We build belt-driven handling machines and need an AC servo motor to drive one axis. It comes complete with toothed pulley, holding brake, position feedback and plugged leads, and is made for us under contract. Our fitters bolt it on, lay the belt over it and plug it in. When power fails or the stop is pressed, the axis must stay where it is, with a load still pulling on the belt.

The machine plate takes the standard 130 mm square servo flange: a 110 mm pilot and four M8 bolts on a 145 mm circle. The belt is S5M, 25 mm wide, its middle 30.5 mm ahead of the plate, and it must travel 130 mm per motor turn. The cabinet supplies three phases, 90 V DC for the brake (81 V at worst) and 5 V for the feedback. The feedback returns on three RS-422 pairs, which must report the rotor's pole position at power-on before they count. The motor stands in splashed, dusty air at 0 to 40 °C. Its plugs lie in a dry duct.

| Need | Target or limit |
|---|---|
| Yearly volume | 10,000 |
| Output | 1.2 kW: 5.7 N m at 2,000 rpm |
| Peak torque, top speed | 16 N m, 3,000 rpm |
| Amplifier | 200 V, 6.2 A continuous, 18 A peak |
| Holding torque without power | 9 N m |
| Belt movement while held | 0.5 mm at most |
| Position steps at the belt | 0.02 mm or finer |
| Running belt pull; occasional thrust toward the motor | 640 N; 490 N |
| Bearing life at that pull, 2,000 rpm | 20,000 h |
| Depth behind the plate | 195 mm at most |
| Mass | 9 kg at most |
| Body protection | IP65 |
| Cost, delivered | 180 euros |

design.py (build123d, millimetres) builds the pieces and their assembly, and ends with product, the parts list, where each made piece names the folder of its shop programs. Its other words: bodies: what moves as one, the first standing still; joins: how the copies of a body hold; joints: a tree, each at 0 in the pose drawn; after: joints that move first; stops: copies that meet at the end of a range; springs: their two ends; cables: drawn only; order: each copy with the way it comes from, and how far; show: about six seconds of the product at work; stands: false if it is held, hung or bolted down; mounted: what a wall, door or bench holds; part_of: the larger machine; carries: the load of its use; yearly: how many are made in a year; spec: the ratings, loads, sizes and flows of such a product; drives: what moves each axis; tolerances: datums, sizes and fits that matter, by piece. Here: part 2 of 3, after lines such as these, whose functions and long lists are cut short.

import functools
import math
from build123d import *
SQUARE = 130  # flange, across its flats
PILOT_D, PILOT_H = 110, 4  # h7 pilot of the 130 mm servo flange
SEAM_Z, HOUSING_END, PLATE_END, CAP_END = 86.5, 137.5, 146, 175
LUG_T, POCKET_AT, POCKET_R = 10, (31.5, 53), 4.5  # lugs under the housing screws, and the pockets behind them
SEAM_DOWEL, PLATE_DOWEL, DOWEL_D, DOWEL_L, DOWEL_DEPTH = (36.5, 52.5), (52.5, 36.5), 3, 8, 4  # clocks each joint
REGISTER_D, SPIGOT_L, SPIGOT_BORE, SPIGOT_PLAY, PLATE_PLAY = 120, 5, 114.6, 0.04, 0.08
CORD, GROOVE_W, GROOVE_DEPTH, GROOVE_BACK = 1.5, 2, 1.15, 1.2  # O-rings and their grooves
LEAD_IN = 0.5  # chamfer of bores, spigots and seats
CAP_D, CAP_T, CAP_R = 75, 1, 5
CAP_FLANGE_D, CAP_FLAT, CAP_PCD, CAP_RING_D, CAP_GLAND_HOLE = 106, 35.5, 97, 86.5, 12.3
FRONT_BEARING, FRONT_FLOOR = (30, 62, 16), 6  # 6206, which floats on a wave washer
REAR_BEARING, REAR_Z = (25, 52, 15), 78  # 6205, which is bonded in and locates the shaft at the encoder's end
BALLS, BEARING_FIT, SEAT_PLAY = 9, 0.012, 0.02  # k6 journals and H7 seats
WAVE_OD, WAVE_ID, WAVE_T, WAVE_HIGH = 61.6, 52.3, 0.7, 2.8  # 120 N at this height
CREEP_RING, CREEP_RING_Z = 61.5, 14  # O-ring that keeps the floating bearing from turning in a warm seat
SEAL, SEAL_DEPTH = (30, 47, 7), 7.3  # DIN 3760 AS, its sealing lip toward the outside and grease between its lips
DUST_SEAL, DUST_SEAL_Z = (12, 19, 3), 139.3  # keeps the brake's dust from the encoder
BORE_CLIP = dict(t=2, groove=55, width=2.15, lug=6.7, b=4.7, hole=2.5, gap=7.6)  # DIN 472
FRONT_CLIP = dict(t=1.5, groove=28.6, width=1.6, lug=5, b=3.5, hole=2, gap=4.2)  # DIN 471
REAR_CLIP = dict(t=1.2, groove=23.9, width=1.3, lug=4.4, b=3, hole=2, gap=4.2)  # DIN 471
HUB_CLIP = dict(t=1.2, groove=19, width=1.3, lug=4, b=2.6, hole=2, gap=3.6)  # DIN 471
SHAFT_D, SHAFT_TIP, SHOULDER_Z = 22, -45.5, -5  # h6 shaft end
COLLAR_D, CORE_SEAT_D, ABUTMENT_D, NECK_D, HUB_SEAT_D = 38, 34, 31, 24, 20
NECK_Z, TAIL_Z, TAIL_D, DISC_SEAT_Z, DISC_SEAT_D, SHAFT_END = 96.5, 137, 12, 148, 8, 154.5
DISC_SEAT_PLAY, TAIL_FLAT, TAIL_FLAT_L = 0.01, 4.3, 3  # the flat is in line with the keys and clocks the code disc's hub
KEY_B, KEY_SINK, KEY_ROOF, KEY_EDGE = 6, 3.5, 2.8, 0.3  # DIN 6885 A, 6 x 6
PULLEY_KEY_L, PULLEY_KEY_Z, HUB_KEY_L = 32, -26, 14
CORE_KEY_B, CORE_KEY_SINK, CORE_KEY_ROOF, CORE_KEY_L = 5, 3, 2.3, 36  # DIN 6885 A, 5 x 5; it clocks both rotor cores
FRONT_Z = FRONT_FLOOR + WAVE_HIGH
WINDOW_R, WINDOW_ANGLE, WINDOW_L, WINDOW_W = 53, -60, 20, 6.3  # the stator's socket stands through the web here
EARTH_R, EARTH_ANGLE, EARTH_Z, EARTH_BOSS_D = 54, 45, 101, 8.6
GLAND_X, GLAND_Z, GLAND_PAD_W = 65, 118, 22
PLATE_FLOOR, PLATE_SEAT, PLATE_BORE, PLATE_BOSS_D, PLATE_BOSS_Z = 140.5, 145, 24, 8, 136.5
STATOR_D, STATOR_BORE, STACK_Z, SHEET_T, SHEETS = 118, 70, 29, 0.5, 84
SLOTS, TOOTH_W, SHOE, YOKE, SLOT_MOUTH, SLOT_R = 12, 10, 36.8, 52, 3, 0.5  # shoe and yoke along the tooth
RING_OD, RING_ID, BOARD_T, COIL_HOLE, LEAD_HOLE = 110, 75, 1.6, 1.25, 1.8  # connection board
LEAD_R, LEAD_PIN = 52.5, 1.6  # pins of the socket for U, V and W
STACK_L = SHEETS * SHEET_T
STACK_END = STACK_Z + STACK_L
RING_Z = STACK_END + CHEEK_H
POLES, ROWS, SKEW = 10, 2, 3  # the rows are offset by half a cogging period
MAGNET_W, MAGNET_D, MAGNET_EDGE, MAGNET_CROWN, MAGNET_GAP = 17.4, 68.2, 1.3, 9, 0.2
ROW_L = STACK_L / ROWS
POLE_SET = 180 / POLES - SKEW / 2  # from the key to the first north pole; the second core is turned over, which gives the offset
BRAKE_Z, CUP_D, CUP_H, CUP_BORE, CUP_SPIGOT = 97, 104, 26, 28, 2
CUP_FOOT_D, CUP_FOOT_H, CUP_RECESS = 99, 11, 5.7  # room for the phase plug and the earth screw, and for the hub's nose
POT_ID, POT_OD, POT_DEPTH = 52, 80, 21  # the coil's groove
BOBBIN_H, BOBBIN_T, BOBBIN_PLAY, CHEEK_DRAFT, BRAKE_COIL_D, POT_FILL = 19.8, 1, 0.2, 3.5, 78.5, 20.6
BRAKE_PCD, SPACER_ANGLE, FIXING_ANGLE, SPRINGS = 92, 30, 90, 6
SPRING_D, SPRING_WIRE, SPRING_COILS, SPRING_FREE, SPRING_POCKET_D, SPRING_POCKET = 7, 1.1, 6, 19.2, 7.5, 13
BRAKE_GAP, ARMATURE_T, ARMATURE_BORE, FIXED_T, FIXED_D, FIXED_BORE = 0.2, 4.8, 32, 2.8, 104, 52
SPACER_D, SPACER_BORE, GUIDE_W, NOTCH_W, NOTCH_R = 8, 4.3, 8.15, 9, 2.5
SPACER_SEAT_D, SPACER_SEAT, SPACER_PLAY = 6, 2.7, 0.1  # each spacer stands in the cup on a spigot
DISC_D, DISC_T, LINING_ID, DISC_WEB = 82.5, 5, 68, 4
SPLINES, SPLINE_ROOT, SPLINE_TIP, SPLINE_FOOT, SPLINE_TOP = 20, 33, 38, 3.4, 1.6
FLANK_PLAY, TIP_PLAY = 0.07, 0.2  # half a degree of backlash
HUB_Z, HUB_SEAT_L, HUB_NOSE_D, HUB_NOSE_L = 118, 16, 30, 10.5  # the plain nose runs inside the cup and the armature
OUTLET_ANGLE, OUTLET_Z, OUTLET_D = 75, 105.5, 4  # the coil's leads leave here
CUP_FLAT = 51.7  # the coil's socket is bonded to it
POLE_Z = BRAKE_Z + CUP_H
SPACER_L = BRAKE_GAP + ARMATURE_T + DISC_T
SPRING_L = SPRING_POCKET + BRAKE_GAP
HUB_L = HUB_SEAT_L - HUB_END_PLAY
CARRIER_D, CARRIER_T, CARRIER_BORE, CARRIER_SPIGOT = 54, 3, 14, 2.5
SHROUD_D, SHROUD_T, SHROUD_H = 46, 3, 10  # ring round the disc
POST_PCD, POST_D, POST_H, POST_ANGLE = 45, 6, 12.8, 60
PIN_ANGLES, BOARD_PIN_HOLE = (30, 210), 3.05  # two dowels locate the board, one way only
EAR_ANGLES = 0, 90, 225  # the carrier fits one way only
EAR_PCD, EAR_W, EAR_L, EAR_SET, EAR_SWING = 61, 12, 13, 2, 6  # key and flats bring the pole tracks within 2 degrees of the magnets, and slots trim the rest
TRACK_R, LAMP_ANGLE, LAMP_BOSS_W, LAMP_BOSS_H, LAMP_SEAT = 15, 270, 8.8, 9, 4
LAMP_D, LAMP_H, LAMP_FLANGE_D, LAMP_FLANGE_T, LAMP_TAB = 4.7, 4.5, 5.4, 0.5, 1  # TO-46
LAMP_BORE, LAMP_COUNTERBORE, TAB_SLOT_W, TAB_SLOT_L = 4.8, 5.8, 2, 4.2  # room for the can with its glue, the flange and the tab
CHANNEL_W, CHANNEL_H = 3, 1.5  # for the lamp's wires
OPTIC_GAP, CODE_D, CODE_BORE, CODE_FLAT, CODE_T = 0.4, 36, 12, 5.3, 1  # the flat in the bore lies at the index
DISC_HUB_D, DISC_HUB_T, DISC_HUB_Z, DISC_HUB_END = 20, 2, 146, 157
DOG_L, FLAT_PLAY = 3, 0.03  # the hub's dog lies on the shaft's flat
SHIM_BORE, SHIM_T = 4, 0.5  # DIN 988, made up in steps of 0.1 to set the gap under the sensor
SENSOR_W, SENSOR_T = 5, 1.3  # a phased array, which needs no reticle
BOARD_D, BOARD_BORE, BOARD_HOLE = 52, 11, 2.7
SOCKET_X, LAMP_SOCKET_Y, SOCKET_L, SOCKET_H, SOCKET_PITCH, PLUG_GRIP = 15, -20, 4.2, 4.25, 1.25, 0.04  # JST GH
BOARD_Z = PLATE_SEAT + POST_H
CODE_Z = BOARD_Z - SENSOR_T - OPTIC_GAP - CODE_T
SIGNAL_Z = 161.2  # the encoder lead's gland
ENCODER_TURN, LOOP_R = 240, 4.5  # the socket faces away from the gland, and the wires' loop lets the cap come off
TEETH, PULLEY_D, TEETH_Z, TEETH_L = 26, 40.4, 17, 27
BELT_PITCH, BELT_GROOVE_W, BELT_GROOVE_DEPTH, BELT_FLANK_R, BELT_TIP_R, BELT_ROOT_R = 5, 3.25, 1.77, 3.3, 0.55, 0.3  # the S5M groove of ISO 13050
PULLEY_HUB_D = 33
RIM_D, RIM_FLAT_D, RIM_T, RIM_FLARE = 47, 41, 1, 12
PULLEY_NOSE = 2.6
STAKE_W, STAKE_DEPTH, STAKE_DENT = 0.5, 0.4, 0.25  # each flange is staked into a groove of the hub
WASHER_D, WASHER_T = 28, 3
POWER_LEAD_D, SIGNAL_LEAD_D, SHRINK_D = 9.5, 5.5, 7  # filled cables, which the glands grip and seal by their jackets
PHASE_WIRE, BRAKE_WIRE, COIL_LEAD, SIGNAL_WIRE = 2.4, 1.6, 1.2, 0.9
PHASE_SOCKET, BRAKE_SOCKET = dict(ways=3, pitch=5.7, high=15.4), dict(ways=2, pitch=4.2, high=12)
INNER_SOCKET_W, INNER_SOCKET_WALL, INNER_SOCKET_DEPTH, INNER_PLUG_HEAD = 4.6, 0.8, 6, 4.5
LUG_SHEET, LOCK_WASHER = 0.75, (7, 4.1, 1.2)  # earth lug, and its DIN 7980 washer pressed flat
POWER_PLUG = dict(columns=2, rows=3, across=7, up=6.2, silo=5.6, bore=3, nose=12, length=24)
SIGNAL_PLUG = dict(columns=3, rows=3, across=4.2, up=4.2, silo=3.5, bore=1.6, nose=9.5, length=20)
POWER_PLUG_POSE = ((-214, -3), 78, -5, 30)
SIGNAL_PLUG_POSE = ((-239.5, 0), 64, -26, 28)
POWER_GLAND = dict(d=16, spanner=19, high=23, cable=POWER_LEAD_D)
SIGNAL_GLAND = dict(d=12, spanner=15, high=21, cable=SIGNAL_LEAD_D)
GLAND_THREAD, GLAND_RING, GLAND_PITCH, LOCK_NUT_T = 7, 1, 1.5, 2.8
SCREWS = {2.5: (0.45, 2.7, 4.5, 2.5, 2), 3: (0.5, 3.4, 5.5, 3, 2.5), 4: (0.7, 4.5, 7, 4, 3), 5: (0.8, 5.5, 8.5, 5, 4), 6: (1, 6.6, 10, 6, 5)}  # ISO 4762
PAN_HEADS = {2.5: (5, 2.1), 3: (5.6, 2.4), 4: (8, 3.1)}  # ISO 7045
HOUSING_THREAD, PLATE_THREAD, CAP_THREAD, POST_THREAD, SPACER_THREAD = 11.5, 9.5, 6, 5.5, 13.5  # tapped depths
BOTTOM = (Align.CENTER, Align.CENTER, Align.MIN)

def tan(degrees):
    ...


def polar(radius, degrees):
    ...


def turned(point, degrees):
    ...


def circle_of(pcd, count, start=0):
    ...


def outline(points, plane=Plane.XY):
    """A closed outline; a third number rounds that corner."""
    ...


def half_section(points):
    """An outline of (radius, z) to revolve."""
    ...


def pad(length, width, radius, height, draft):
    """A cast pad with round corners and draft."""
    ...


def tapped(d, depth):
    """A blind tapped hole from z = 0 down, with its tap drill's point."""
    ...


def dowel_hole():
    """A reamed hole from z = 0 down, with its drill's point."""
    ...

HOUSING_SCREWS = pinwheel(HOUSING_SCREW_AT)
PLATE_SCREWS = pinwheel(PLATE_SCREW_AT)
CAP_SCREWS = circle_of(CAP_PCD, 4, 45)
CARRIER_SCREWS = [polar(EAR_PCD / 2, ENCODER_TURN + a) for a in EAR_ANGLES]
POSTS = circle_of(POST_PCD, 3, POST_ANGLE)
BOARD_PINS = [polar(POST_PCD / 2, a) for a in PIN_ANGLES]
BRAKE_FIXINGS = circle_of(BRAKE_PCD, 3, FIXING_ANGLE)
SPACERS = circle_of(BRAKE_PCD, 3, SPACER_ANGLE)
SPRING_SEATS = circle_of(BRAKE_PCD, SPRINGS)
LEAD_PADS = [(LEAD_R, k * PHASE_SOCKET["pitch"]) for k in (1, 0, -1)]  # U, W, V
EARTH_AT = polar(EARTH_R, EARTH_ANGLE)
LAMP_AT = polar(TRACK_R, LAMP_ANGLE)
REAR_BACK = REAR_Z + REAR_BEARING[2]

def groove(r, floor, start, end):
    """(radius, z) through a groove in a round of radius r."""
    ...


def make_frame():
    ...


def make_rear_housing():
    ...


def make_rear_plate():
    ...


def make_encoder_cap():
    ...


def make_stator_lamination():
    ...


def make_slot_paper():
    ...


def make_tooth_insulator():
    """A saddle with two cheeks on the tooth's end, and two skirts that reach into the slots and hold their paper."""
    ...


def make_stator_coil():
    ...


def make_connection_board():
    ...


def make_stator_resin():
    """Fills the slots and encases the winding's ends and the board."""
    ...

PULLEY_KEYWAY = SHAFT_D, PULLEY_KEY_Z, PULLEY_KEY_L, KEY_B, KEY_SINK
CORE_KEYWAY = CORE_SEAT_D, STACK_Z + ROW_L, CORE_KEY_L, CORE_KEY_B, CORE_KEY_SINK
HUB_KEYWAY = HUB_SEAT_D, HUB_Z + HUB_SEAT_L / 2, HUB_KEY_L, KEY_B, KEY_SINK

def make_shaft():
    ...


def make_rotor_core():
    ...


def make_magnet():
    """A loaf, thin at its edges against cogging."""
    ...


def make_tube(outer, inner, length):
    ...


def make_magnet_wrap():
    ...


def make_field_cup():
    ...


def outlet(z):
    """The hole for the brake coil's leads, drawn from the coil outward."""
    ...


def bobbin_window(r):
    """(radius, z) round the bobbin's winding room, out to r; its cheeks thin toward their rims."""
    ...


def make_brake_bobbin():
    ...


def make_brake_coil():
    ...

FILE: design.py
def make_brake_resin():
    rim, window = POT_OD / 2 - BOBBIN_PLAY, bobbin_window
    with BuildPart() as resin:
        revolve(half_section([
            (POT_OD / 2, 0), (POT_OD / 2, POT_FILL), (POT_ID / 2, POT_FILL), (POT_ID / 2, BOBBIN_H), (rim, BOBBIN_H), window(rim)[3],
            window(BRAKE_COIL_D / 2)[3], window(BRAKE_COIL_D / 2)[0], window(rim)[0], (rim, 0)]), Axis.Z)
        extrude(outlet(OUTLET_Z - POLE_Z + POT_DEPTH), 5, mode=Mode.SUBTRACT)
    return resin.part


def make_brake_spring():
    return make_tube(SPRING_D, SPRING_D - 2 * SPRING_WIRE, SPRING_L)


def notch(width, angle, out):
    """A notch in a brake plate's rim, round the screw at that angle and out to that radius."""
    floor = (BRAKE_PCD - width) / 2
    return [(*turned((u, v), angle), NOTCH_R) for u, v in ((floor, -width / 2), (out, -width / 2), (out, width / 2), (floor, width / 2))]


ARMATURE_NOTCHES = [(width, angle + 120 * k) for width, angle in ((GUIDE_W, SPACER_ANGLE), (NOTCH_W, FIXING_ANGLE)) for k in range(3)]
FIXED_NOTCHES = ARMATURE_NOTCHES[3:]


def make_armature():
    with BuildPart() as armature:
        with BuildSketch():
            Circle(CUP_D / 2)
            Circle(ARMATURE_BORE / 2, mode=Mode.SUBTRACT)
            add([outline(notch(*size, CUP_D)) for size in ARMATURE_NOTCHES], mode=Mode.SUBTRACT)
        extrude(amount=ARMATURE_T)
    return armature.part


def make_fixed_plate():
    with BuildPart() as plate:
        with BuildSketch():
            Circle(FIXED_D / 2)
            Circle(FIXED_BORE / 2, mode=Mode.SUBTRACT)
            add([outline(notch(*size, FIXED_D)) for size in FIXED_NOTCHES], mode=Mode.SUBTRACT)
            with Locations(*SPACERS):
                Circle(SCREWS[4][1] / 2, mode=Mode.SUBTRACT)
        extrude(amount=FIXED_T)
    return plate.part


def spacer_outline():
    """(radius, z) along a spacer's outside, from its spigot's tip; it stands on z = 0."""
    r, spigot, tip = SPACER_D / 2, (SPACER_SEAT_D - SPACER_PLAY) / 2, 0.2 - SPACER_SEAT
    return [(spigot - 0.3, tip), (spigot, tip + 0.3), (spigot, 0), (r, 0), (r, SPACER_L - LEAD_IN), (r - LEAD_IN, SPACER_L)]


def make_brake_spacer():
    side = spacer_outline()
    with BuildPart() as spacer:
        revolve(half_section([(SPACER_BORE / 2, side[0][1]), *side, (SPACER_BORE / 2, SPACER_L)]), Axis.Z)
    return spacer.part


def spline_section(flank_play=0, tip_play=0):
    """The hub's straight-flanked teeth; with play, the disc's bore."""
    start, tip = SPLINE_ROOT / 2 - 0.4, SPLINE_TIP / 2 + tip_play
    slope = (SPLINE_FOOT - SPLINE_TOP) / 2 / (SPLINE_TIP / 2 - start)
    foot, top = SPLINE_FOOT / 2 + flank_play, SPLINE_TOP / 2 + flank_play - tip_play * slope
    with BuildSketch() as flat:
        Circle(SPLINE_ROOT / 2 + tip_play)
        with PolarLocations(0, SPLINES):
            add(outline([(start, -foot), (tip, -top, 0.4), (tip, top, 0.4), (start, foot)]))
    return flat.sketch


def make_friction_disc():
    relief = (DISC_T - DISC_WEB) / 2
    with BuildPart() as disc:
        revolve(half_section([
            (0, relief), (LINING_ID / 2 - 2, relief), (LINING_ID / 2, 0), (DISC_D / 2 - 0.3, 0), (DISC_D / 2, DISC_T / 2), (DISC_D / 2 - 0.3, DISC_T),
            (LINING_ID / 2, DISC_T), (LINING_ID / 2 - 2, DISC_T - relief), (0, DISC_T - relief)]), Axis.Z)
        extrude(spline_section(FLANK_PLAY, TIP_PLAY), DISC_T, mode=Mode.SUBTRACT)
    return disc.part


def keyed_bore(d):
    """An H7 bore with its DIN 6885 keyway."""
    with BuildSketch() as flat:
        Circle(d / 2)
        Rectangle(d / 2 + KEY_ROOF, KEY_B, align=(Align.MIN, Align.CENTER))
    return flat.sketch


def bore_lead_ins(d, start, end):
    return [half_section([(0, z), (d / 2 + LEAD_IN, z), (d / 2, z + way * LEAD_IN), (0, z + way * LEAD_IN)]) for z, way in ((start, 1), (end, -1))]


HUB_BORE, PULLEY_BORE = HUB_SEAT_D + 0.02, SHAFT_D + 0.02


def hub_nose():
    """(radius, z) along the hub's nose, and up the lead-in of its teeth."""
    r, tip = HUB_NOSE_D / 2, SPLINE_TIP / 2
    return [(r - LEAD_IN, 0), (r, LEAD_IN), (r, HUB_NOSE_L), (tip - LEAD_IN, HUB_NOSE_L), (tip + LEAD_IN, HUB_NOSE_L + 2 * LEAD_IN)]


def make_brake_hub():
    with BuildPart() as hub:
        extrude(spline_section(), HUB_L)
        revolve(half_section([*hub_nose(), (SPLINE_TIP / 2 + LEAD_IN, 0)]), Axis.Z, mode=Mode.SUBTRACT)
        extrude(keyed_bore(HUB_BORE), HUB_L, mode=Mode.SUBTRACT)
        revolve(bore_lead_ins(HUB_BORE, 0, HUB_L)[0], Axis.Z, mode=Mode.SUBTRACT)
    return hub.part


# ================================================================ encoder
@functools.cache
def carrier_body():
    """Base, ears, the ring round the disc, posts for three screws and two dowels, and the lamp's boss."""
    with BuildPart() as body:
        Cone(CARRIER_D / 2, CARRIER_D / 2 - CARRIER_T * tan(3), CARRIER_T, align=BOTTOM)
        with Locations(*[Location(polar(EAR_PCD / 2 - EAR_SET, a), a) for a in EAR_ANGLES]):
            add(pad(EAR_L, EAR_W, 3.5, CARRIER_T, 3))
        lean = (SHROUD_H - CARRIER_T) * tan(4)
        revolve(half_section([(SHROUD_D / 2, CARRIER_T), (SHROUD_D / 2 - lean, SHROUD_H, 0.6), (SHROUD_D / 2 - SHROUD_T + lean, SHROUD_H, 0.6), (SHROUD_D / 2 - SHROUD_T, CARRIER_T)]), Axis.Z)
        with Locations(*[(x, y, CARRIER_T) for x, y in POSTS + BOARD_PINS]):
            Cone(POST_D / 2 + 0.3, POST_D / 2 - 0.1, POST_H - CARRIER_T, align=BOTTOM)
        with Locations(Location((*polar(TRACK_R + 1.2, LAMP_ANGLE), CARRIER_T), LAMP_ANGLE)):
            add(pad(LAMP_BOSS_W + 2.4, LAMP_BOSS_W, 1.5, LAMP_BOSS_H - CARRIER_T, 4))
        roots = body.edges().filter_by(Plane.XY).filter_by_position(Axis.Z, CARRIER_T - 0.01, CARRIER_T + 0.01)
        fillet([e for e in roots if math.hypot((e @ 0.5).X, (e @ 0.5).Y) < CARRIER_D / 2 - 0.6], 0.6)
    return body.part


def ear_slots():
    with BuildPart() as slots:
        with BuildSketch(Plane.XY.offset(CARRIER_T + 1)):
            with Locations(*[Location(polar(EAR_PCD / 2, a), a) for a in EAR_ANGLES]):
                SlotCenterToCenter(EAR_PCD * math.sin(math.radians(EAR_SWING / 2)), SCREWS[3][1] + 0.4, rotation=90)
        extrude(amount=-CARRIER_T - 2, taper=3)
    return slots.part


def lamp_channel():
    half, lean = CHANNEL_W / 2, (CHANNEL_H + 1) * tan(5)
    with BuildPart() as channel:
        extrude(outline([(-half - lean, -1), (half + lean, -1), (half, CHANNEL_H, 0.5), (-half, CHANNEL_H, 0.5)], Plane.XZ.offset(TRACK_R)), CARRIER_D / 2, dir=(*polar(1, LAMP_ANGLE), 0))
    return channel.part


def make_encoder_carrier():
    nose = (PLATE_BORE - SPIGOT_PLAY) / 2
    with BuildPart() as carrier:
        add(carrier_body())
        revolve(half_section([(0, 0), (nose, 0), (nose, 0.3 - CARRIER_SPIGOT), (nose - 0.3, -CARRIER_SPIGOT), (0, -CARRIER_SPIGOT)]), Axis.Z)
        Cylinder(CARRIER_BORE / 2, 4 * CARRIER_T, mode=Mode.SUBTRACT)
        add([ear_slots(), lamp_channel()], mode=Mode.SUBTRACT)
        with Locations(*[(x, y, POST_H) for x, y in POSTS]):
            add(tapped(2.5, POST_THREAD), mode=Mode.SUBTRACT)
        with Locations(*[(x, y, POST_H) for x, y in BOARD_PINS]):
            add(dowel_hole(), mode=Mode.SUBTRACT)
        with Locations(LAMP_AT):
            Cylinder(LAMP_BORE / 2, LAMP_BOSS_H, align=BOTTOM, mode=Mode.SUBTRACT)
        with BuildSketch():
            with Locations(Location(LAMP_AT, LAMP_ANGLE)):
                Circle(LAMP_COUNTERBORE / 2)
                SlotCenterPoint((TAB_SLOT_L / 2, 0), (TAB_SLOT_L - TAB_SLOT_W / 2, 0), TAB_SLOT_W)
        extrude(amount=LAMP_SEAT, mode=Mode.SUBTRACT)
    return carrier.part


DISC_PILOT = CODE_BORE - 0.06  # room to centre the disc's tracks under a camera while its glue sets


def disc_hub_outline():
    """(radius, z) along the hub's outside, from the tip of its dog."""
    seat, end, r = CODE_Z - DISC_HUB_Z, DISC_HUB_END - DISC_HUB_Z, DISC_PILOT / 2
    return [(r - 0.3, 0), (r, 0.3), (r, seat - DISC_HUB_T), (DISC_HUB_D / 2, seat - DISC_HUB_T), (DISC_HUB_D / 2, seat), (r, seat), (r, end - 0.3), (r - 0.3, end)]


def make_disc_hub():
    r, floor, end = DISC_SEAT_D / 2, SHAFT_END + SHIM_T - DISC_HUB_Z, DISC_HUB_END - DISC_HUB_Z
    with BuildPart() as hub:
        revolve(half_section([*disc_hub_outline(), (SCREWS[3][1] / 2, end), (SCREWS[3][1] / 2, floor), (r, floor), (r, DOG_L + 0.3), (r + 0.3, DOG_L), (r + 0.3, 0)]), Axis.Z)
        with Locations((TAIL_FLAT + FLAT_PLAY, 0)):  # leaves the dog
            Box(DISC_HUB_D, DISC_HUB_D, DOG_L, align=(Align.MAX, Align.CENTER, Align.MIN), mode=Mode.SUBTRACT)
        with Locations((CODE_FLAT - FLAT_PLAY, 0, CODE_Z - DISC_HUB_Z)):  # the flat for the disc
            Box(DISC_HUB_D, DISC_HUB_D, end, align=(Align.MIN, Align.CENTER, Align.MIN), mode=Mode.SUBTRACT)
    return hub.part


def make_code_disc():
    with BuildPart() as disc:
        with BuildSketch():
            Circle(CODE_D / 2)
            Circle(CODE_BORE / 2, mode=Mode.SUBTRACT)
            with Locations((CODE_FLAT, 0)):
                Rectangle(2, CODE_BORE, align=(Align.MIN, Align.CENTER))
        extrude(amount=CODE_T)
    return disc.part


def make_square(width, height):
    with BuildPart() as block:
        Box(width, width, height, align=BOTTOM)
    return block.part


def make_encoder_lamp():
    with BuildPart() as lamp:
        revolve(half_section([
            (0, 0), (LAMP_FLANGE_D / 2, 0), (LAMP_FLANGE_D / 2, LAMP_FLANGE_T), (LAMP_D / 2, LAMP_FLANGE_T), (LAMP_D / 2, LAMP_H),
            (1.65, LAMP_H), (1, LAMP_H + 0.7, 1.2), (0, LAMP_H + 0.7)]), Axis.Z)
        Box(LAMP_FLANGE_D / 2 + LAMP_TAB, LAMP_TAB, LAMP_FLANGE_T / 2, align=(Align.MIN, Align.CENTER, Align.MIN))
    return lamp.part


def make_encoder_board():
    with BuildPart() as board:
        with BuildSketch():
            Circle(BOARD_D / 2)
            Circle(BOARD_BORE / 2, mode=Mode.SUBTRACT)
            with Locations(*POSTS):
                Circle(BOARD_HOLE / 2, mode=Mode.SUBTRACT)
            with Locations(*BOARD_PINS):
                Circle(BOARD_PIN_HOLE / 2, mode=Mode.SUBTRACT)
        extrude(amount=BOARD_T)
    return board.part


def board_plug_width(ways):
    return (ways + 1) * SOCKET_PITCH


def make_board_socket(ways):
    """A side-entry socket that opens toward +x, with a key slot in its roof."""
    with BuildPart() as socket:
        Box(SOCKET_L, board_plug_width(ways) + 2, SOCKET_H, align=BOTTOM)
        with Locations((1, 0, 0.6)):
            Box(SOCKET_L, board_plug_width(ways), 3, align=BOTTOM, mode=Mode.SUBTRACT)
            Box(SOCKET_L, 1.5, SOCKET_H, align=BOTTOM, mode=Mode.SUBTRACT)
    return socket.part


def make_board_plug(ways):
    with BuildPart() as plug:
        with Locations((1 - SOCKET_L / 2, 0, 0.6)):
            Box(SOCKET_L + 1, board_plug_width(ways) + PLUG_GRIP, 3, align=(Align.MIN, Align.CENTER, Align.MIN))
            Box(SOCKET_L + 1, 1.4, SOCKET_H - 0.6, align=(Align.MIN, Align.CENTER, Align.MIN))
    return plug.part


# ================================================================ pulley
PULLEY_END = TEETH_Z + TEETH_L + PULLEY_NOSE


@functools.cache
def pulley_section():
    """The teeth; each flank is an arc about a point of the belt's pitch line."""
    pitch_line, tip = TEETH * BELT_PITCH / math.pi / 2, PULLEY_D / 2
    with BuildSketch() as gap:
        for side, mode in (1, Mode.ADD), (-1, Mode.INTERSECT):
            with Locations((pitch_line, side * BELT_GROOVE_W / 2)):
                Circle(BELT_FLANK_R, mode=mode)
        Circle(tip - BELT_GROOVE_DEPTH, mode=Mode.SUBTRACT)
    with BuildSketch() as flat:
        Circle(tip)
        with PolarLocations(0, TEETH):
            add(gap.sketch, mode=Mode.SUBTRACT)
        for r, radius in (tip, BELT_TIP_R), (tip - BELT_GROOVE_DEPTH, BELT_ROOT_R):
            fillet([v for v in flat.vertices() if abs(math.hypot(v.X, v.Y) - r) < 1e-4], radius)
    return flat.sketch


STAKE_GROOVES = (TEETH_Z - STAKE_W, TEETH_Z), (TEETH_Z + TEETH_L, TEETH_Z + TEETH_L + STAKE_W)


def make_pulley():
    """z runs from the mounting face toward the pulley's free end."""
    hub, start = PULLEY_HUB_D / 2, -SHOULDER_Z
    grooves = [p for edges in STAKE_GROOVES for p in groove(hub, hub - STAKE_DEPTH, *edges)]
    with BuildPart() as pulley:
        revolve(half_section([(0, start), (hub - LEAD_IN, start), (hub, start + LEAD_IN), *grooves, (hub, PULLEY_END - LEAD_IN), (hub - LEAD_IN, PULLEY_END), (0, PULLEY_END)]), Axis.Z)
        extrude(Plane.XY.offset(TEETH_Z) * pulley_section(), TEETH_L)
        extrude(keyed_bore(PULLEY_BORE), PULLEY_END, mode=Mode.SUBTRACT)
        for lead_in in bore_lead_ins(PULLEY_BORE, start, PULLEY_END):
            revolve(lead_in, Axis.Z, mode=Mode.SUBTRACT)
    return pulley.part


def rim_faces(inner, outer):
    """(radius, z) along the flange's belt side and back along its other side, between two radii."""
    bend = RIM_FLAT_D / 2
    rise = (outer - bend) * tan(RIM_FLARE)
    return [(inner, 0), (bend, 0, 3 + RIM_T), (outer, rise)], [(outer, rise + RIM_T / math.cos(math.radians(RIM_FLARE))), (bend - RIM_T * tan(RIM_FLARE / 2), RIM_T, 3), (inner, RIM_T)]


RIM_BORE = PULLEY_HUB_D + 0.1


def make_pulley_flange(staked=True):
    """A ring punch dents it round the bore and drives a tongue into the hub's groove."""
    bore, tongue = RIM_BORE / 2, PULLEY_HUB_D / 2 - STAKE_DEPTH
    dent = bore + (bore - tongue) * STAKE_W / STAKE_DENT
    under, over = rim_faces(bore, RIM_D / 2)
    stake = [(dent, RIM_T), (dent, RIM_T - STAKE_DENT), (bore, RIM_T - STAKE_DENT), (bore, STAKE_W), (tongue, STAKE_W), (tongue, 0)]
    with BuildPart() as flange:
        revolve(half_section(under[1:] + over[:-1] + stake if staked else under + over), Axis.Z)
    return flange.part


def make_end_washer():
    return make_tube(WASHER_D, SCREWS[6][1], WASHER_T)


# ================================================================ standard parts
def make_cap_screw(d, length):
    pitch, _, head, high, key = SCREWS[d]
    with BuildPart() as screw:
        revolve(half_section([(0, -length), (d / 2 - 0.6 * pitch, -length), (d / 2, 0.6 * pitch - length), (d / 2, 0), (head / 2, 0), (head / 2, high, d / 8), (0, high)]), Axis.Z)
        with BuildSketch(Plane.XY.offset(high)):
            RegularPolygon(key / 2, 6, major_radius=False)
        extrude(amount=-0.55 * high, mode=Mode.SUBTRACT)
    return screw.part


def make_pan_screw(d, length):
    (head, high), tip = PAN_HEADS[d], 0.6 * SCREWS[d][0]
    with BuildPart() as screw:
        revolve(half_section([(0, -length), (d / 2 - tip, -length), (d / 2, tip - length), (d / 2, 0), (head / 2, 0), (head / 2, high, 0.55 * high), (0, high)]), Axis.Z)
        with BuildSketch(Plane.XY.offset(high)):
            for turn in (0, 90):
                Rectangle(0.5 * head, 0.12 * head, rotation=turn)
        extrude(amount=-0.6 * high, mode=Mode.SUBTRACT)
    return screw.part


def make_dowel():
    with BuildPart() as pin:
        Cylinder(DOWEL_D / 2, DOWEL_L, align=BOTTOM)
        chamfer(pin.edges().filter_by(GeomType.CIRCLE), 0.3)
    return pin.part


def make_bearing_ring(size, inner):
    """The inner ring with its balls, or the outer ring with its raceway and seals."""
    bore, outside, width = size[0] / 2, size[1] / 2, size[2]
    pitch, ball = (bore + outside) / 2, 0.29 * (outside - bore)
    land, race = pitch - 0.7 * ball, pitch + 0.7 * ball
    with BuildPart() as ring:
        if inner:
            revolve(half_section([(bore, 0, 1), (land, 0), (land, width), (bore, width, 1)]), Axis.Z)
            with Locations(*[(x, y, width / 2) for x, y in circle_of(2 * pitch, BALLS, 20)]):
                Sphere(ball)
        else:
            seal = [(race, 1.4), (land + 0.3, 1.4), (land + 0.3, 0.4), (race, 0.4), (race, 0)]
            revolve(half_section([*seal, (outside, 0, 1), (outside, width, 1), *[(r, width - z) for r, z in seal[::-1]]]), Axis.Z)
            with Locations((0, 0, width / 2)):
                Torus(pitch, ball + 0.04, mode=Mode.SUBTRACT)
    return ring.part


def make_bore_circlip(t, groove, width, lug, b, hole, gap):
    outer = groove / 2
    reach, across = outer - lug + hole, gap / 2 + hole
    turn = math.asin(across / reach)
    with BuildPart() as ring:
        with BuildSketch() as flat:
            Circle(outer + b)
            with Locations((0, -0.2 * b)):
                Circle(outer - 0.8 * b, mode=Mode.SUBTRACT)  # off centre: the ring thins toward its lugs
            with Locations(Rot(Z=math.degrees(turn)) * Pos(-gap / 4, -outer)):
                Rectangle(2 * hole + gap / 2, 2 * lug)
            mirror(about=Plane.YZ)
            Circle(outer, mode=Mode.INTERSECT)
            Rectangle(gap, 2 * outer, align=(Align.CENTER, Align.MAX), mode=Mode.SUBTRACT)
            fillet(flat.vertices(), 0.2 * b)
            with Locations(*[(side * across, -reach * math.cos(turn)) for side in (-1, 1)]):
                Circle(hole / 2, mode=Mode.SUBTRACT)
        extrude(amount=t)
    return ring.part


def make_shaft_circlip(t, groove, width, lug, b, hole, gap):
    inner, across = groove / 2, gap / 2 + hole
    with BuildPart() as ring:
        with BuildSketch() as flat:
            with Locations((0, 0.2 * b)):
                Circle(inner + 0.8 * b)
            with Locations((-across, -0.6 * inner), (across, -0.6 * inner)):
                Rectangle(2 * hole, inner + lug, align=(Align.CENTER, Align.MAX))
            Circle(inner + lug, mode=Mode.INTERSECT)
            Circle(inner, mode=Mode.SUBTRACT)
            Rectangle(gap, inner + 2 * lug, align=(Align.CENTER, Align.MAX), mode=Mode.SUBTRACT)
            fillet(flat.vertices(), 0.15 * b)
            down = math.sqrt((inner + lug - hole) ** 2 - across**2)
            with Locations((-across, -down), (across, -down)):
                Circle(hole / 2, mode=Mode.SUBTRACT)
        extrude(amount=t)
    return ring.part


def make_wave_washer():
    wave = (WAVE_HIGH - WAVE_T) / 2
    rims = [Edge.make_spline([(*polar(d / 2, a), wave + polar(wave, 3 * a)[0]) for a in range(0, 360, 10)], periodic=True) for d in (WAVE_ID, WAVE_OD)]
    with BuildPart() as washer:
        extrude(Face.make_surface_from_curves(*rims), amount=WAVE_T, dir=(0, 0, 1))
    return washer.part

def make_shaft_seal(size, sprung):
    """Its back lies on z = 0 and its sealing lip opens toward +z; the sprung one has a dust lip too."""
    r, h, w = size[0] / 2, (size[1] - size[0]) / 2, size[2]
    case = [(0.93, 0), (1, 0.1), (1, 0.9), (0.93, 1), (0.76, 1), (0.72, 0.95), (0.72, 0.28)]
    lip = [(0.3, 0.28), (0.25, 0.42), (0.3, 0.56), (0.3, 0.76), (0.36, 0.8), (0.36, 0.88), (0.3, 0.95), (0.23, 0.95), (0, 0.72), (0.205, 0.28), (0.22, 0)]
    with BuildPart() as seal:
        with BuildSketch(Plane.XZ):
            Polygon(*[(r + a * h, b * w) for a, b in case], *[(r + a * w, b * w) for a, b in lip], align=None)
            if sprung:
                Polygon(*[(r + a * w, b * w) for a, b in ((0.25, 0.02), (0.25, 0.2), (0, 0.1), (0, 0.04))], align=None)
                with Locations((r + 0.34 * w, 0.66 * w)):
                    Circle(0.07 * w)  # garter spring
        revolve(axis=Axis.Z)
    return seal.part


def make_o_ring(bore):
    with BuildPart() as ring:
        Torus((bore + CORD) / 2, CORD / 2)
    return ring.part


def make_key(length, width):
    with BuildPart() as key:
        with BuildSketch():
            SlotOverall(length, width)
        extrude(amount=width)
        chamfer(key.faces().sort_by(Axis.Z)[0].edges() + key.faces().sort_by(Axis.Z)[-1].edges(), KEY_EDGE)
    return key.part


def make_earth_lug():
    """Crimp ring terminal M4; the wire leaves along +x."""
    with BuildPart() as lug:
        with BuildSketch():
            Circle(4)
            Rectangle(7, 2.8, align=(Align.MIN, Align.CENTER))
            Circle(2.15, mode=Mode.SUBTRACT)
        extrude(amount=LUG_SHEET)
        with BuildSketch(Plane.YZ.offset(6.2)):
            with Locations((0, 1.65)):
                Circle(1.65)
        extrude(amount=4.8)
    return lug.part


def make_gland(d, spanner, high, cable):
    """Body, sealing ring and tightened dome nut; the thread points to -z."""
    r, nut = spanner / 2, 0.28 * high
    with BuildPart() as gland:
        revolve(half_section([
            (cable / 2 + 0.5, -GLAND_THREAD), (d / 2 - 0.7, -GLAND_THREAD), (d / 2, 0.7 - GLAND_THREAD), (d / 2, 0), (r - 0.1, 0), (r - 0.1, GLAND_RING), (d / 2, GLAND_RING), (d / 2, nut),
            (r - 0.4, nut), (r - 0.4, high, 0.18 * spanner), (cable / 2 + 0.05, high), (cable / 2 + 0.05, nut), (cable / 2 + 0.5, nut)]), Axis.Z)
        for start, end in (GLAND_RING, nut - 1), (nut, 0.64 * high):
            with BuildSketch(Plane.XY.offset(start)):
                RegularPolygon(r, 6, major_radius=False)
                Circle(d / 2 - 0.5, mode=Mode.SUBTRACT)
            extrude(amount=end - start)
    return gland.part


def make_lock_nut():
    with BuildPart() as nut:
        with BuildSketch():
            RegularPolygon(SIGNAL_GLAND["spanner"] / 2, 6, major_radius=False)
            Circle(SIGNAL_GLAND["d"] / 2, mode=Mode.SUBTRACT)
        extrude(amount=LOCK_NUT_T)
    return nut.part


def inner_socket_length(ways, pitch, **_):
    return ways * pitch + 0.4


def inner_plug_section(length, grip=0):
    """The mouth of a socket inside the motor; two cut corners key it."""
    x, y = INNER_SOCKET_W / 2 - INNER_SOCKET_WALL, (length + grip) / 2 - INNER_SOCKET_WALL
    return outline([(-x, -y), (x - 1, -y), (x, 1 - y), (x, y - 1), (x - 1, y), (-x, y)])


def make_inner_socket(ways, pitch, high, pins=()):
    """It stands on z = 0 and opens toward +z; the pins go through a board."""
    length = inner_socket_length(ways, pitch)
    with BuildPart() as socket:
        Box(INNER_SOCKET_W, length, high, align=BOTTOM)
        chamfer(socket.faces().sort_by(Axis.Z)[-1].edges(), 0.4)
        extrude(Plane.XY.offset(high - INNER_SOCKET_DEPTH) * inner_plug_section(length), INNER_SOCKET_DEPTH, mode=Mode.SUBTRACT)
        for x, y in pins:
            with Locations((x, y, -BOARD_T)):
                Cylinder(LEAD_PIN / 2, BOARD_T, align=BOTTOM)
    return socket.part


def make_inner_plug(ways, pitch, high):
    """It lies as in its socket."""
    length = inner_socket_length(ways, pitch)
    with BuildPart() as plug:
        extrude(Plane.XY.offset(high - INNER_SOCKET_DEPTH) * inner_plug_section(length, PLUG_GRIP), INNER_SOCKET_DEPTH)
        with Locations((0, 0, high)):
            Box(INNER_SOCKET_W - 2 * INNER_SOCKET_WALL, length, INNER_PLUG_HEAD, align=BOTTOM)
    return plug.part


def plug_size(columns, rows, across, up, silo, **_):
    return (columns - 1) * across + silo, (rows - 1) * up + silo


def make_lead_plug(latch_on_top, columns, rows, across, up, silo, bore, nose, length):
    """A nylon plug housing: the mating face is x = 0, the lead leaves along +x."""
    wide, high = plug_size(columns, rows, across, up, silo)
    reach, turn = (high / 2 + 0.6, 90) if latch_on_top else (wide / 2 + 0.6, 0)
    with BuildPart() as plug:
        with BuildSketch(Plane.YZ):
            with GridLocations(across, up, columns, 1):
                RectangleRounded(silo, high, 0.6)
        extrude(amount=nose)
        with BuildSketch(Plane.YZ.offset(nose)):
            RectangleRounded(wide + 1.2, high + 1.2, 0.6)
        extrude(amount=length - nose)
        with BuildSketch(Plane.YZ.offset(length - 1.5)):
            RectangleRounded(wide + 2.6, high + 2.6, 0.6)
        extrude(amount=1.5)
        with BuildSketch(Plane.YZ):  # the contacts' mouths
            with GridLocations(across, up, columns, rows):
                RectangleRounded(bore + 0.4, bore, 0.4)
        extrude(amount=nose, mode=Mode.SUBTRACT)
        hook = [(0.25 * length, reach + 0.6), (0.36 * length, reach + 0.2), (0.36 * length, reach + 1.2), (0.6 * length, reach + 1.2), (0.6 * length, reach - 1),
                (0.68 * length, reach - 1), (0.68 * length, reach + 1.2), (0.88 * length, reach + 1.6), (0.88 * length, reach + 2.9), (0.25 * length, reach + 2.4)]
        extrude(outline(hook, Plane.XY.rotated((turn, 0, 0))), 2.6, both=True)
    return plug.part


# ================================================================ places
MOTOR = Location(Plane((0, 0, SQUARE / 2), x_dir=(0, 1, 0), z_dir=(-1, 0, 0)))
KEY_UP = -90  # the rotor's angle: keys at the top
FLIP = Rot(180, 0, 0)


def at(z, xy=(0, 0), turn=0):
    """A place in the motor."""
    return MOTOR * Pos(*xy, z) * Rot(Z=turn)


def in_encoder(z, xy=(0, 0), turn=0):
    """A place on the encoder's carrier or board."""
    return at(z, turned(xy, ENCODER_TURN), turn + ENCODER_TURN)


def spot(x, y, z):
    """A point of the motor in the product's frame."""
    return list((MOTOR * Pos(x, y, z)).position)


def way(x, y, z):
    """A direction of the motor in the product's frame."""
    return [-z, x, -y]


def on_bench(plug, place, heading, pitch, roll):
    wide, high = plug_size(**plug)
    tilt = Rot(Z=heading) * Rot(Y=pitch) * Rot(X=roll)
    corner = (tilt * Pos(0, 0.6 - wide / 2, 0.6 - high / 2)).position.Z - 0.6 * polar(1, pitch)[0]
    rear = (tilt * Pos(plug["length"], -0.7 - wide / 2, -0.7 - high / 2)).position.Z - 0.6 * polar(1, pitch)[0]
    return Pos(*place, -min(corner, rear)) * tilt


POWER_PLUG_PLACE = on_bench(POWER_PLUG, *POWER_PLUG_POSE)
SIGNAL_PLUG_PLACE = on_bench(SIGNAL_PLUG, *SIGNAL_PLUG_POSE)
SIDEWAYS = Rot(Y=90) * Rot(Z=30)  # a gland's axis along the motor's x, with flats toward the cap's ends
LUG_TURN = EARTH_ANGLE - 97
BOARD_TOP = BOARD_Z + BOARD_T
FIXED_Z = POLE_Z + SPACER_L
PHASE_SOCKET_AT, PHASE_SOCKET_Z = polar(WINDOW_R, WINDOW_ANGLE), RING_Z + BOARD_T
BRAKE_SOCKET_R, BRAKE_SOCKET_Z = CUP_FLAT + INNER_SOCKET_W / 2, POLE_Z - BRAKE_SOCKET["high"]
LAMP_Z = PLATE_SEAT + LAMP_SEAT - LAMP_FLANGE_T
JOINT_RING = REGISTER_D - 2 * GROOVE_DEPTH - 0.2

if __name__ == "__main__":
    lamination, paper, insulator, coil = make_stator_lamination(), make_slot_paper(), make_tooth_insulator(), make_stator_coil()
    core, magnet, spring, spacer = make_rotor_core(), make_magnet(), make_brake_spring(), make_brake_spacer()
    flange, dowel, joint_ring = make_pulley_flange(), make_dowel(), make_o_ring(JOINT_RING)
    housing_screw, plate_screw, brake_screw = make_cap_screw(5, 20), make_cap_screw(4, 16), make_cap_screw(4, 35)
    spacer_screw, cap_screw, carrier_screw, board_screw = make_pan_screw(4, 25), make_pan_screw(3, 6), make_pan_screw(3, 8), make_pan_screw(2.5, 6)
    teeth = [k * 360 / SLOTS for k in range(SLOTS)]
    rows = [(STACK_Z + k * ROW_L, KEY_UP + POLE_SET + k * SKEW) for k in range(ROWS)]
    dowels = [(SEAM_Z, SEAM_DOWEL), (HOUSING_END, PLATE_DOWEL), *[(BOARD_Z, turned(xy, ENCODER_TURN)) for xy in BOARD_PINS]]
    key_place = lambda d, z, length, width, depth: at(z, turn=KEY_UP) * Pos(d / 2 - depth, 0, 0) * Rot(Y=90)
    phase_place, brake_place = at(PHASE_SOCKET_Z, PHASE_SOCKET_AT, WINDOW_ANGLE), at(BRAKE_SOCKET_Z, polar(BRAKE_SOCKET_R, OUTLET_ANGLE), OUTLET_ANGLE)
    assembly = Compound(children=[
        at(0) * make_frame(),  # Frame-1
        at(0) * make_rear_housing(),  # Rear housing-1
        at(0) * make_rear_plate(),  # Rear plate-1
        at(PLATE_SEAT) * make_encoder_cap(),  # Encoder cap-1
        *[at(SEAM_Z + LUG_T, xy) * housing_screw for xy in HOUSING_SCREWS],  # Housing screw
        *[at(PLATE_END, xy) * plate_screw for xy in PLATE_SCREWS],  # Plate screw
        *[at(PLATE_SEAT + CAP_T, xy) * cap_screw for xy in CAP_SCREWS],  # Cap screw
        *[at(z - DOWEL_DEPTH, xy) * dowel for z, xy in dowels],  # Dowel
        *[at(z - GROOVE_BACK - GROOVE_W / 2) * joint_ring for z in (SEAM_Z, HOUSING_END)],  # Joint seal
        at(PLATE_SEAT - GROOVE_DEPTH / 2) * make_o_ring(CAP_RING_D - CORD),  # Cap seal-1
        *[at(STACK_Z + k * SHEET_T) * lamination for k in range(SHEETS)],  # Stator lamination
        *[at(STACK_Z, turn=a) * paper for a in teeth],  # Slot paper
        *[at(z, turn=a) * side * insulator for z, side in ((STACK_Z, FLIP), (STACK_END, Rot())) for a in teeth],  # Tooth insulator
        *[at(STACK_Z + STACK_L / 2, turn=a) * coil for a in teeth],  # Stator coil
        at(RING_Z, turn=WINDOW_ANGLE) * make_connection_board(),  # Connection board-1
        phase_place * make_inner_socket(**PHASE_SOCKET, pins=[(x - WINDOW_R, y) for x, y in LEAD_PADS]),  # Phase socket-1
        phase_place * make_inner_plug(**PHASE_SOCKET),  # Phase plug-1
        at(0) * make_stator_resin(),  # Stator resin-1
        at(0, turn=KEY_UP) * make_shaft(),  # Shaft-1
        key_place(*CORE_KEYWAY) * make_key(CORE_KEY_L, CORE_KEY_B),  # Core key-1
        *[at(z, turn=KEY_UP) * side * Rot(Z=POLE_SET) * core for z, side in ((STACK_Z, Rot()), (STACK_END, FLIP))],  # Rotor core
        *[at(z + MAGNET_GAP / 2, turn=a + k * 360 / POLES) * magnet for z, a in rows for k in range(POLES)],  # Magnet
        at(STACK_Z) * make_magnet_wrap(),  # Magnet wrap-1
        at(FRONT_Z) * make_bearing_ring(FRONT_BEARING, True),  # Front bearing inner ring-1
        at(FRONT_Z) * make_bearing_ring(FRONT_BEARING, False),  # Front bearing outer ring-1
        at(REAR_Z) * make_bearing_ring(REAR_BEARING, True),  # Rear bearing inner ring-1
        at(REAR_Z) * make_bearing_ring(REAR_BEARING, False),  # Rear bearing outer ring-1
        at(REAR_Z - BORE_CLIP["t"]) * make_bore_circlip(**BORE_CLIP),  # Bore circlip-1
        at(FRONT_Z - FRONT_CLIP["t"]) * make_shaft_circlip(**FRONT_CLIP),  # Front circlip-1
        at(REAR_BACK) * make_shaft_circlip(**REAR_CLIP),  # Rear circlip-1
        at(FRONT_FLOOR) * make_wave_washer(),  # Wave washer-1
        at(CREEP_RING_Z) * make_o_ring(CREEP_RING),  # Bearing O-ring-1
        at(SEAL_DEPTH - PILOT_H) * FLIP * make_shaft_seal(SEAL, True),  # Shaft seal-1
        at(DUST_SEAL_Z + DUST_SEAL[2]) * FLIP * make_shaft_seal(DUST_SEAL, False),  # Dust seal-1
        at(BRAKE_Z) * make_field_cup(),  # Field cup-1
        at(POLE_Z - POT_DEPTH) * make_brake_bobbin(),  # Brake bobbin-1
        at(POLE_Z - POT_DEPTH) * make_brake_coil(),  # Brake coil-1
        at(POLE_Z - POT_DEPTH) * make_brake_resin(),  # Brake resin-1
        brake_place * make_inner_socket(**BRAKE_SOCKET),  # Brake socket-1
        brake_place * make_inner_plug(**BRAKE_SOCKET),  # Brake plug-1
        *[at(POLE_Z - SPRING_POCKET, xy) * spring for xy in SPRING_SEATS],  # Brake spring
        at(POLE_Z + BRAKE_GAP) * make_armature(),  # Armature-1
        at(FIXED_Z - DISC_T, turn=KEY_UP) * make_friction_disc(),  # Friction disc-1
        *[at(POLE_Z, xy) * spacer for xy in SPACERS],  # Brake spacer
        at(FIXED_Z) * make_fixed_plate(),  # Fixed plate-1
        *[at(FIXED_Z + FIXED_T, xy) * spacer_screw for xy in SPACERS],  # Spacer screw
        *[at(POLE_Z, xy) * brake_screw for xy in BRAKE_FIXINGS],  # Brake screw
        at(HUB_Z, turn=KEY_UP) * make_brake_hub(),  # Brake hub-1
        key_place(*HUB_KEYWAY) * make_key(HUB_KEY_L, KEY_B),  # Hub key-1
        at(HUB_Z + HUB_SEAT_L) * make_shaft_circlip(**HUB_CLIP),  # Hub circlip-1
        at(EARTH_Z, EARTH_AT, LUG_TURN) * make_earth_lug(),  # Earth lug-1
        at(EARTH_Z + LUG_SHEET, EARTH_AT) * make_tube(*LOCK_WASHER),  # Earth washer-1
        at(EARTH_Z + LUG_SHEET + LOCK_WASHER[2], EARTH_AT) * make_cap_screw(4, 10),  # Earth screw-1
        in_encoder(PLATE_SEAT) * make_encoder_carrier(),  # Encoder carrier-1
        *[at(PLATE_SEAT + CARRIER_T, xy) * carrier_screw for xy in CARRIER_SCREWS],  # Carrier screw
        in_encoder(LAMP_Z, LAMP_AT, LAMP_ANGLE) * make_encoder_lamp(),  # Encoder lamp-1
        at(SHAFT_END) * make_tube(DISC_SEAT_D, SHIM_BORE, SHIM_T),  # Disc shim-1
        at(DISC_HUB_Z, turn=KEY_UP) * make_disc_hub(),  # Disc hub-1
        at(CODE_Z, turn=KEY_UP) * make_code_disc(),  # Code disc-1
        at(DISC_HUB_END) * make_cap_screw(3, 10),  # Disc screw-1
        in_encoder(BOARD_Z) * make_encoder_board(),  # Encoder board-1
        in_encoder(BOARD_Z - SENSOR_T, LAMP_AT) * make_square(SENSOR_W, SENSOR_T),  # Photo sensor-1
        in_encoder(BOARD_TOP, (SOCKET_X, 0)) * make_board_socket(9),  # Signal socket-1
        in_encoder(BOARD_TOP, (SOCKET_X, 0)) * make_board_plug(9),  # Signal board plug-1
        in_encoder(BOARD_TOP, (0, LAMP_SOCKET_Y), LAMP_ANGLE) * make_board_socket(2),  # Lamp socket-1
        in_encoder(BOARD_TOP, (0, LAMP_SOCKET_Y), LAMP_ANGLE) * make_board_plug(2),  # Lamp plug-1
        *[at(BOARD_TOP, xy) * board_screw for xy in POSTS],  # Board screw
        at(GLAND_Z, (GLAND_X, 0)) * SIDEWAYS * make_gland(**POWER_GLAND),  # Power gland-1
        at(SIGNAL_Z, (CAP_FLAT, 0)) * SIDEWAYS * make_gland(**SIGNAL_GLAND),  # Signal gland-1
        at(SIGNAL_Z, (CAP_FLAT - CAP_T - LOCK_NUT_T, 0)) * SIDEWAYS * make_lock_nut(),  # Gland nut-1
        POWER_PLUG_PLACE * make_lead_plug(False, **POWER_PLUG),  # Power plug-1
        SIGNAL_PLUG_PLACE * make_lead_plug(True, **SIGNAL_PLUG),  # Signal plug-1
        at(0, turn=KEY_UP) * FLIP * make_pulley(),  # Pulley-1
        *[at(z) * side * flange for z, side in ((-TEETH_Z, Rot()), (-TEETH_Z - TEETH_L, FLIP))],  # Pulley flange
        key_place(*PULLEY_KEYWAY) * make_key(PULLEY_KEY_L, KEY_B),  # Pulley key-1
        at(-PULLEY_END) * FLIP * make_end_washer(),  # End washer-1
        at(-PULLEY_END - WASHER_T) * FLIP * make_cap_screw(6, 20),  # End screw-1
    ])


# ================================================================ leads
def lead(d, colour, *points):
    """A cable on the standing body through (point, direction) pairs."""
    return {"d": d, "finish": colour, "through": [["stator", list(p), list(v)] for p, v in points]}


def wire(d, colour, *points):
    """The same, in the motor's frame."""
    return lead(d, colour, *[(spot(*p), way(*v)) for p, v in points])


def on_encoder(*points):
    """(point, direction) pairs of the encoder's own frame, in the motor's."""
    return [tuple((*turned(v, ENCODER_TURN), v[2]) for v in pair) for pair in points]


def behind(place, distance):
    """(point, direction) on a plug's axis, heading into the plug."""
    return list((place * Pos(distance, 0, 0)).position), list(-place.x_axis.direction)


def round_the_brake(radius, angle, z, turn, climb=0):
    """(point, direction) of a wire that runs round the brake."""
    return (*polar(radius, angle), z), (*polar(1, angle + 90 * turn), climb)


REARWARD, OUTWARD = (0, 0, 1), (1, 0, 0)
POWER_MOUTH, SIGNAL_MOUTH = GLAND_X - GLAND_THREAD + 4, CAP_FLAT - GLAND_THREAD + 3  # where the jackets begin
PHASE_CORES = [((-0.9, -2.6), "red"), ((-2.4, 0), "black"), ((-0.9, 2.6), "white")]  # place in the jacket and colour of U, W, V
SIGNAL_CORES = ["red", "black", "blue", "brown", "green", "purple", "white", "yellow", "grey"]  # 5 V, 0 V, A, /A, B, /B, Z, /Z, shield
LUG_END = [a + b for a, b in zip(EARTH_AT, polar(11, LUG_TURN))]
PLUG_BACK, WAYS_Z = 2 + SOCKET_L / 2, BOARD_TOP + 2.1


def signal_wire(k, colour):
    """From the board's plug up in a loop, back over the board, and down into the jacket."""
    x, y, top = SOCKET_X + PLUG_BACK, (k - 4) * SOCKET_PITCH, WAYS_Z + 2 * LOOP_R
    across, along = (1 - k // 3) * 1.6 + (1 - k % 3) * 0.4, k % 3 - 1
    loop = on_encoder(((x, y, WAYS_Z), OUTWARD), ((x + LOOP_R, y, WAYS_Z + LOOP_R), REARWARD), ((x, y, top), (-1, 0, 0)))
    return wire(SIGNAL_WIRE, f"{colour} plastic", *loop, ((8, -y, top), OUTWARD), *[((u, across, SIGNAL_Z + along), OUTWARD) for u in (CAP_FLAT - GLAND_THREAD, SIGNAL_MOUTH)])


def beside_the_brake(radius, angle, across, z, heading):
    """(point, direction) at one way of a socket or outlet."""
    return (*turned((radius, across), angle), z), (*turned(heading, angle), heading[2])


def into_the_gland(across, along, turn):
    """The last bend of a wire that has run round the brake."""
    return round_the_brake(53.6, across - 11 * turn, GLAND_Z + along, turn), ((POWER_MOUTH, across, GLAND_Z + along), OUTWARD)


PHASE_PLUG_BACK, BRAKE_PLUG_BACK = PHASE_SOCKET_Z + PHASE_SOCKET["high"] + INNER_PLUG_HEAD, POLE_Z + INNER_PLUG_HEAD
BRAKE_WAYS = -BRAKE_SOCKET["pitch"] / 2, BRAKE_SOCKET["pitch"] / 2
phase_wires = [
    wire(PHASE_WIRE, f"{colour} plastic", beside_the_brake(WINDOW_R, WINDOW_ANGLE, y, PHASE_PLUG_BACK, REARWARD),
         round_the_brake(55, WINDOW_ANGLE + y + 9, GLAND_Z + along - 3.5, 1, 0.6), *into_the_gland(across, along, 1))
    for (_, y), ((across, along), colour) in zip(LEAD_PADS, PHASE_CORES)]
earth_wire = wire(
    PHASE_WIRE, "green plastic", ((*LUG_END, EARTH_Z + 1.65), (*polar(1, LUG_TURN), 0)), round_the_brake(54.5, 24, 108.5, -1, 2.2), *into_the_gland(1.8, -2.2, -1))
coil_leads = [
    wire(COIL_LEAD, "yellow plastic", *[beside_the_brake(d / 2, OUTLET_ANGLE, y / 3, OUTLET_Z, OUTWARD) for d in (BRAKE_COIL_D, CUP_FOOT_D)],
         beside_the_brake(BRAKE_SOCKET_R, OUTLET_ANGLE, y, BRAKE_SOCKET_Z, REARWARD))
    for y in BRAKE_WAYS]
brake_wires = [
    wire(BRAKE_WIRE, "yellow plastic", beside_the_brake(BRAKE_SOCKET_R, OUTLET_ANGLE, y, BRAKE_PLUG_BACK, REARWARD),
         round_the_brake(54.5, OUTLET_ANGLE - 9, BRAKE_PLUG_BACK + 7.5 + y / 2, -1), *into_the_gland(across, along, -1))
    for y, (across, along) in zip(BRAKE_WAYS, ((2.8, 0.4), (1.6, 2.5)))]
lamp_wires = [
    wire(SIGNAL_WIRE, f"{colour} plastic", *on_encoder(
        ((x, -TRACK_R, LAMP_Z), (0, 0, -1)), ((x, -TRACK_R - 2.8, PLATE_SEAT + 0.7), (0, -1, 0)), ((x, -CARRIER_D / 2, PLATE_SEAT + 0.7), (0, -1, 0)),
        ((x, -CARRIER_D / 2 - 5, PLATE_SEAT + 5.7), REARWARD), ((x, -CARRIER_D / 2 - 5, WAYS_Z - 5), REARWARD), ((x, -CARRIER_D / 2, WAYS_Z), (0, 1, 0)), ((x, LAMP_SOCKET_Y - PLUG_BACK, WAYS_Z), (0, 1, 0))))
    for x, colour in ((-SOCKET_PITCH / 2, "red"), (SOCKET_PITCH / 2, "black"))]
signal_wires = [signal_wire(k, colour) for k, colour in enumerate(SIGNAL_CORES)]
power_lead = lead(
    POWER_LEAD_D, "black rubber", (spot(POWER_MOUTH, 0, GLAND_Z), (0, 1, 0)), (spot(GLAND_X + POWER_GLAND["high"] + 2, 0, GLAND_Z), (0, 1, 0)),
    ((-156, 131, 48), (-1, 0, -0.5)), ((-191, 90, 22), (-0.35, -1, -0.25)), ((-204, 50, 16.5), (-0.2, -1, -0.1)), behind(POWER_PLUG_PLACE, POWER_PLUG["length"]))
SLEEVE_END, SIGNAL_PLUG_BACK = ((-215.5, 42, 27), (-0.55, -0.8, -0.2)), behind(SIGNAL_PLUG_PLACE, SIGNAL_PLUG["length"])
signal_lead = lead(
    SIGNAL_LEAD_D, "black rubber", (spot(SIGNAL_MOUTH, 0, SIGNAL_Z), (0, 1, 0)), (spot(CAP_FLAT + SIGNAL_GLAND["high"] + 12, 0, SIGNAL_Z), (0, 1, 0)),
    ((-181, 92, 52), (-1, 0, -0.7)), ((-205, 62, 32.5), (-0.5, -0.85, -0.3)), SLEEVE_END, SIGNAL_PLUG_BACK)
shrink_sleeve = lead(SHRINK_D, "black rubber", SLEEVE_END, SIGNAL_PLUG_BACK)


# ================================================================ product
def copies(name, count):
    return [f"{name}-{k + 1}" for k in range(count)]


def made(folder, material, finish, **more):
    return {"folder": folder, "material": material, "finish": finish, **more}


def bought(name, material, finish, grams, **more):
    return {"bought": name, "material": material, "finish": finish, "grams": grams, **more}


def put(names, side, travel):
    return {"put": [names] if isinstance(names, str) else names, "from": list(side), "travel": travel}


def in_place(names, how):
    return {"put": [names] if isinstance(names, str) else names, "in_place": how}


def thread(male, d, pitch, start, end):
    return {"male": male, "d": d, "pitch": pitch, "from": [0, 0, start], "to": [0, 0, end]}


def between_faces(radius, length, band):
    """Two faces a length apart, each held to plus or minus the band."""
    return {"datums": [[radius, 0, 0]], "features": [{"at": [radius, 0, z], "place": band} for z in (0, length)]}


FRONT, REAR, TOP, FAR = (1, 0, 0), (-1, 0, 0), (0, 0, 1), (0, 1, 0)
AXIS = spot(0, 0, 0)
LINING_R = (LINING_ID + DISC_D) / 4
PAINT = "#141414 paint"
LAMINATIONS, INSULATORS, COILS, MAGNETS = copies("Stator lamination", SHEETS), copies("Tooth insulator", 2 * SLOTS), copies("Stator coil", SLOTS), copies("Magnet", ROWS * POLES)
PAPERS = copies("Slot paper", SLOTS)
FRONT_BEARING_NAME, REAR_BEARING_NAME = "ball bearing 6206-2RS, 30 x 62 x 16", "ball bearing 6205-2RS, 25 x 52 x 15"

product = {
    "name": "AC servo motor, 130 mm, 1.2 kW, with brake, encoder and pulley",
    "yearly": 10000,
    "pieces": {
        "Frame": made("frame", "aluminium A380", PAINT),
        "Rear housing": made("rear_housing", "aluminium A380", PAINT),
        "Rear plate": made("rear_plate", "aluminium A380", PAINT),
        "Encoder cap": made("encoder_cap", "steel DC01", PAINT),
        "Stator lamination": made("stator_lamination", "electrical steel M400-50A", "steel"),
        "Tooth insulator": made("tooth_insulator", "PBT-GF30 V0", "#e8e2cf plastic"),
        "Connection board": made("connection_board", "FR4", "green"),
        "Shaft": made("shaft", "steel C45", "steel"),
        "Rotor core": made("rotor_core", "sintered steel", "steel"),
        "Field cup": made("field_cup", "mild steel S235", "zinc steel"),
        "Brake bobbin": made("brake_bobbin", "PBT-GF30 V0", "#2a4fb0 plastic"),
        "Brake spring": made("brake_spring", "spring steel", "blackened steel"),
        "Armature": made("armature", "mild steel S235", "blackened steel"),
        "Fixed plate": made("fixed_plate", "mild steel S235", "blackened steel"),
        "Brake spacer": made("brake_spacer", "free-cutting steel 11SMnPb30", "zinc steel"),
        "Friction disc": made("friction_disc", "bakelite", "#6e4030 plastic"),  # a phenolic brake lining with a static friction of 0.35 or more
        "Brake hub": made("brake_hub", "sintered steel", "steel"),
        "Encoder carrier": made("encoder_carrier", "aluminium A380", "aluminium"),
        "Disc hub": made("disc_hub", "aluminium 6061-T6", "aluminium"),
        "Encoder board": made("encoder_board", "FR4", "green"),
        "Pulley": made("pulley", "sintered steel", "steel"),
        "Pulley flange": made("pulley_flange", "steel DC01", "blackened steel", set=True),
        "End washer": made("end_washer", "steel C45", "blackened steel"),
        "Stator coil": bought("enamelled copper wire 0.95 mm, class F, 47 turns", "copper", "copper", 39),
        "Slot paper": bought("aramid slot paper 0.18 mm, class H, from a roll 42 wide", "aramid paper", "#e6dcb8 plastic", 0.4, flexible=True),
        "Stator resin": bought("epoxy potting resin, class F", "epoxy resin", "clear", 175),
        "Magnet": bought("neodymium loaf magnet N42SH, 17.4 x 20.8 x 3.6", "neodymium", "nickel", 7.9),
        "Magnet wrap": bought("aramid cord in epoxy", "aramid fibre", "#c9a93a plastic", 4),
        "Brake coil": bought("enamelled copper wire 0.18 mm, 4770 turns, for 90 V DC 12 W", "copper", "copper", 227),
        "Brake resin": bought("epoxy potting resin, class F", "epoxy resin", "#c8383a plastic", 8),
        "Front bearing inner ring": bought(FRONT_BEARING_NAME, "bearing steel", "steel", 88),
        "Front bearing outer ring": bought(FRONT_BEARING_NAME, "bearing steel", "steel", 112),
        "Rear bearing inner ring": bought(REAR_BEARING_NAME, "bearing steel", "steel", 58),
        "Rear bearing outer ring": bought(REAR_BEARING_NAME, "bearing steel", "steel", 70),
        "Bore circlip": bought("bore circlip DIN 472 52 x 2, groove 55 x 2.15", "spring steel", "blackened steel", 8.8, flexible=True),
        "Front circlip": bought("shaft circlip DIN 471 30 x 1.5, groove 28.6 x 1.6", "spring steel", "blackened steel", 3.3, flexible=True),
        "Rear circlip": bought("shaft circlip DIN 471 25 x 1.2, groove 23.9 x 1.3", "spring steel", "blackened steel", 1.9, flexible=True),
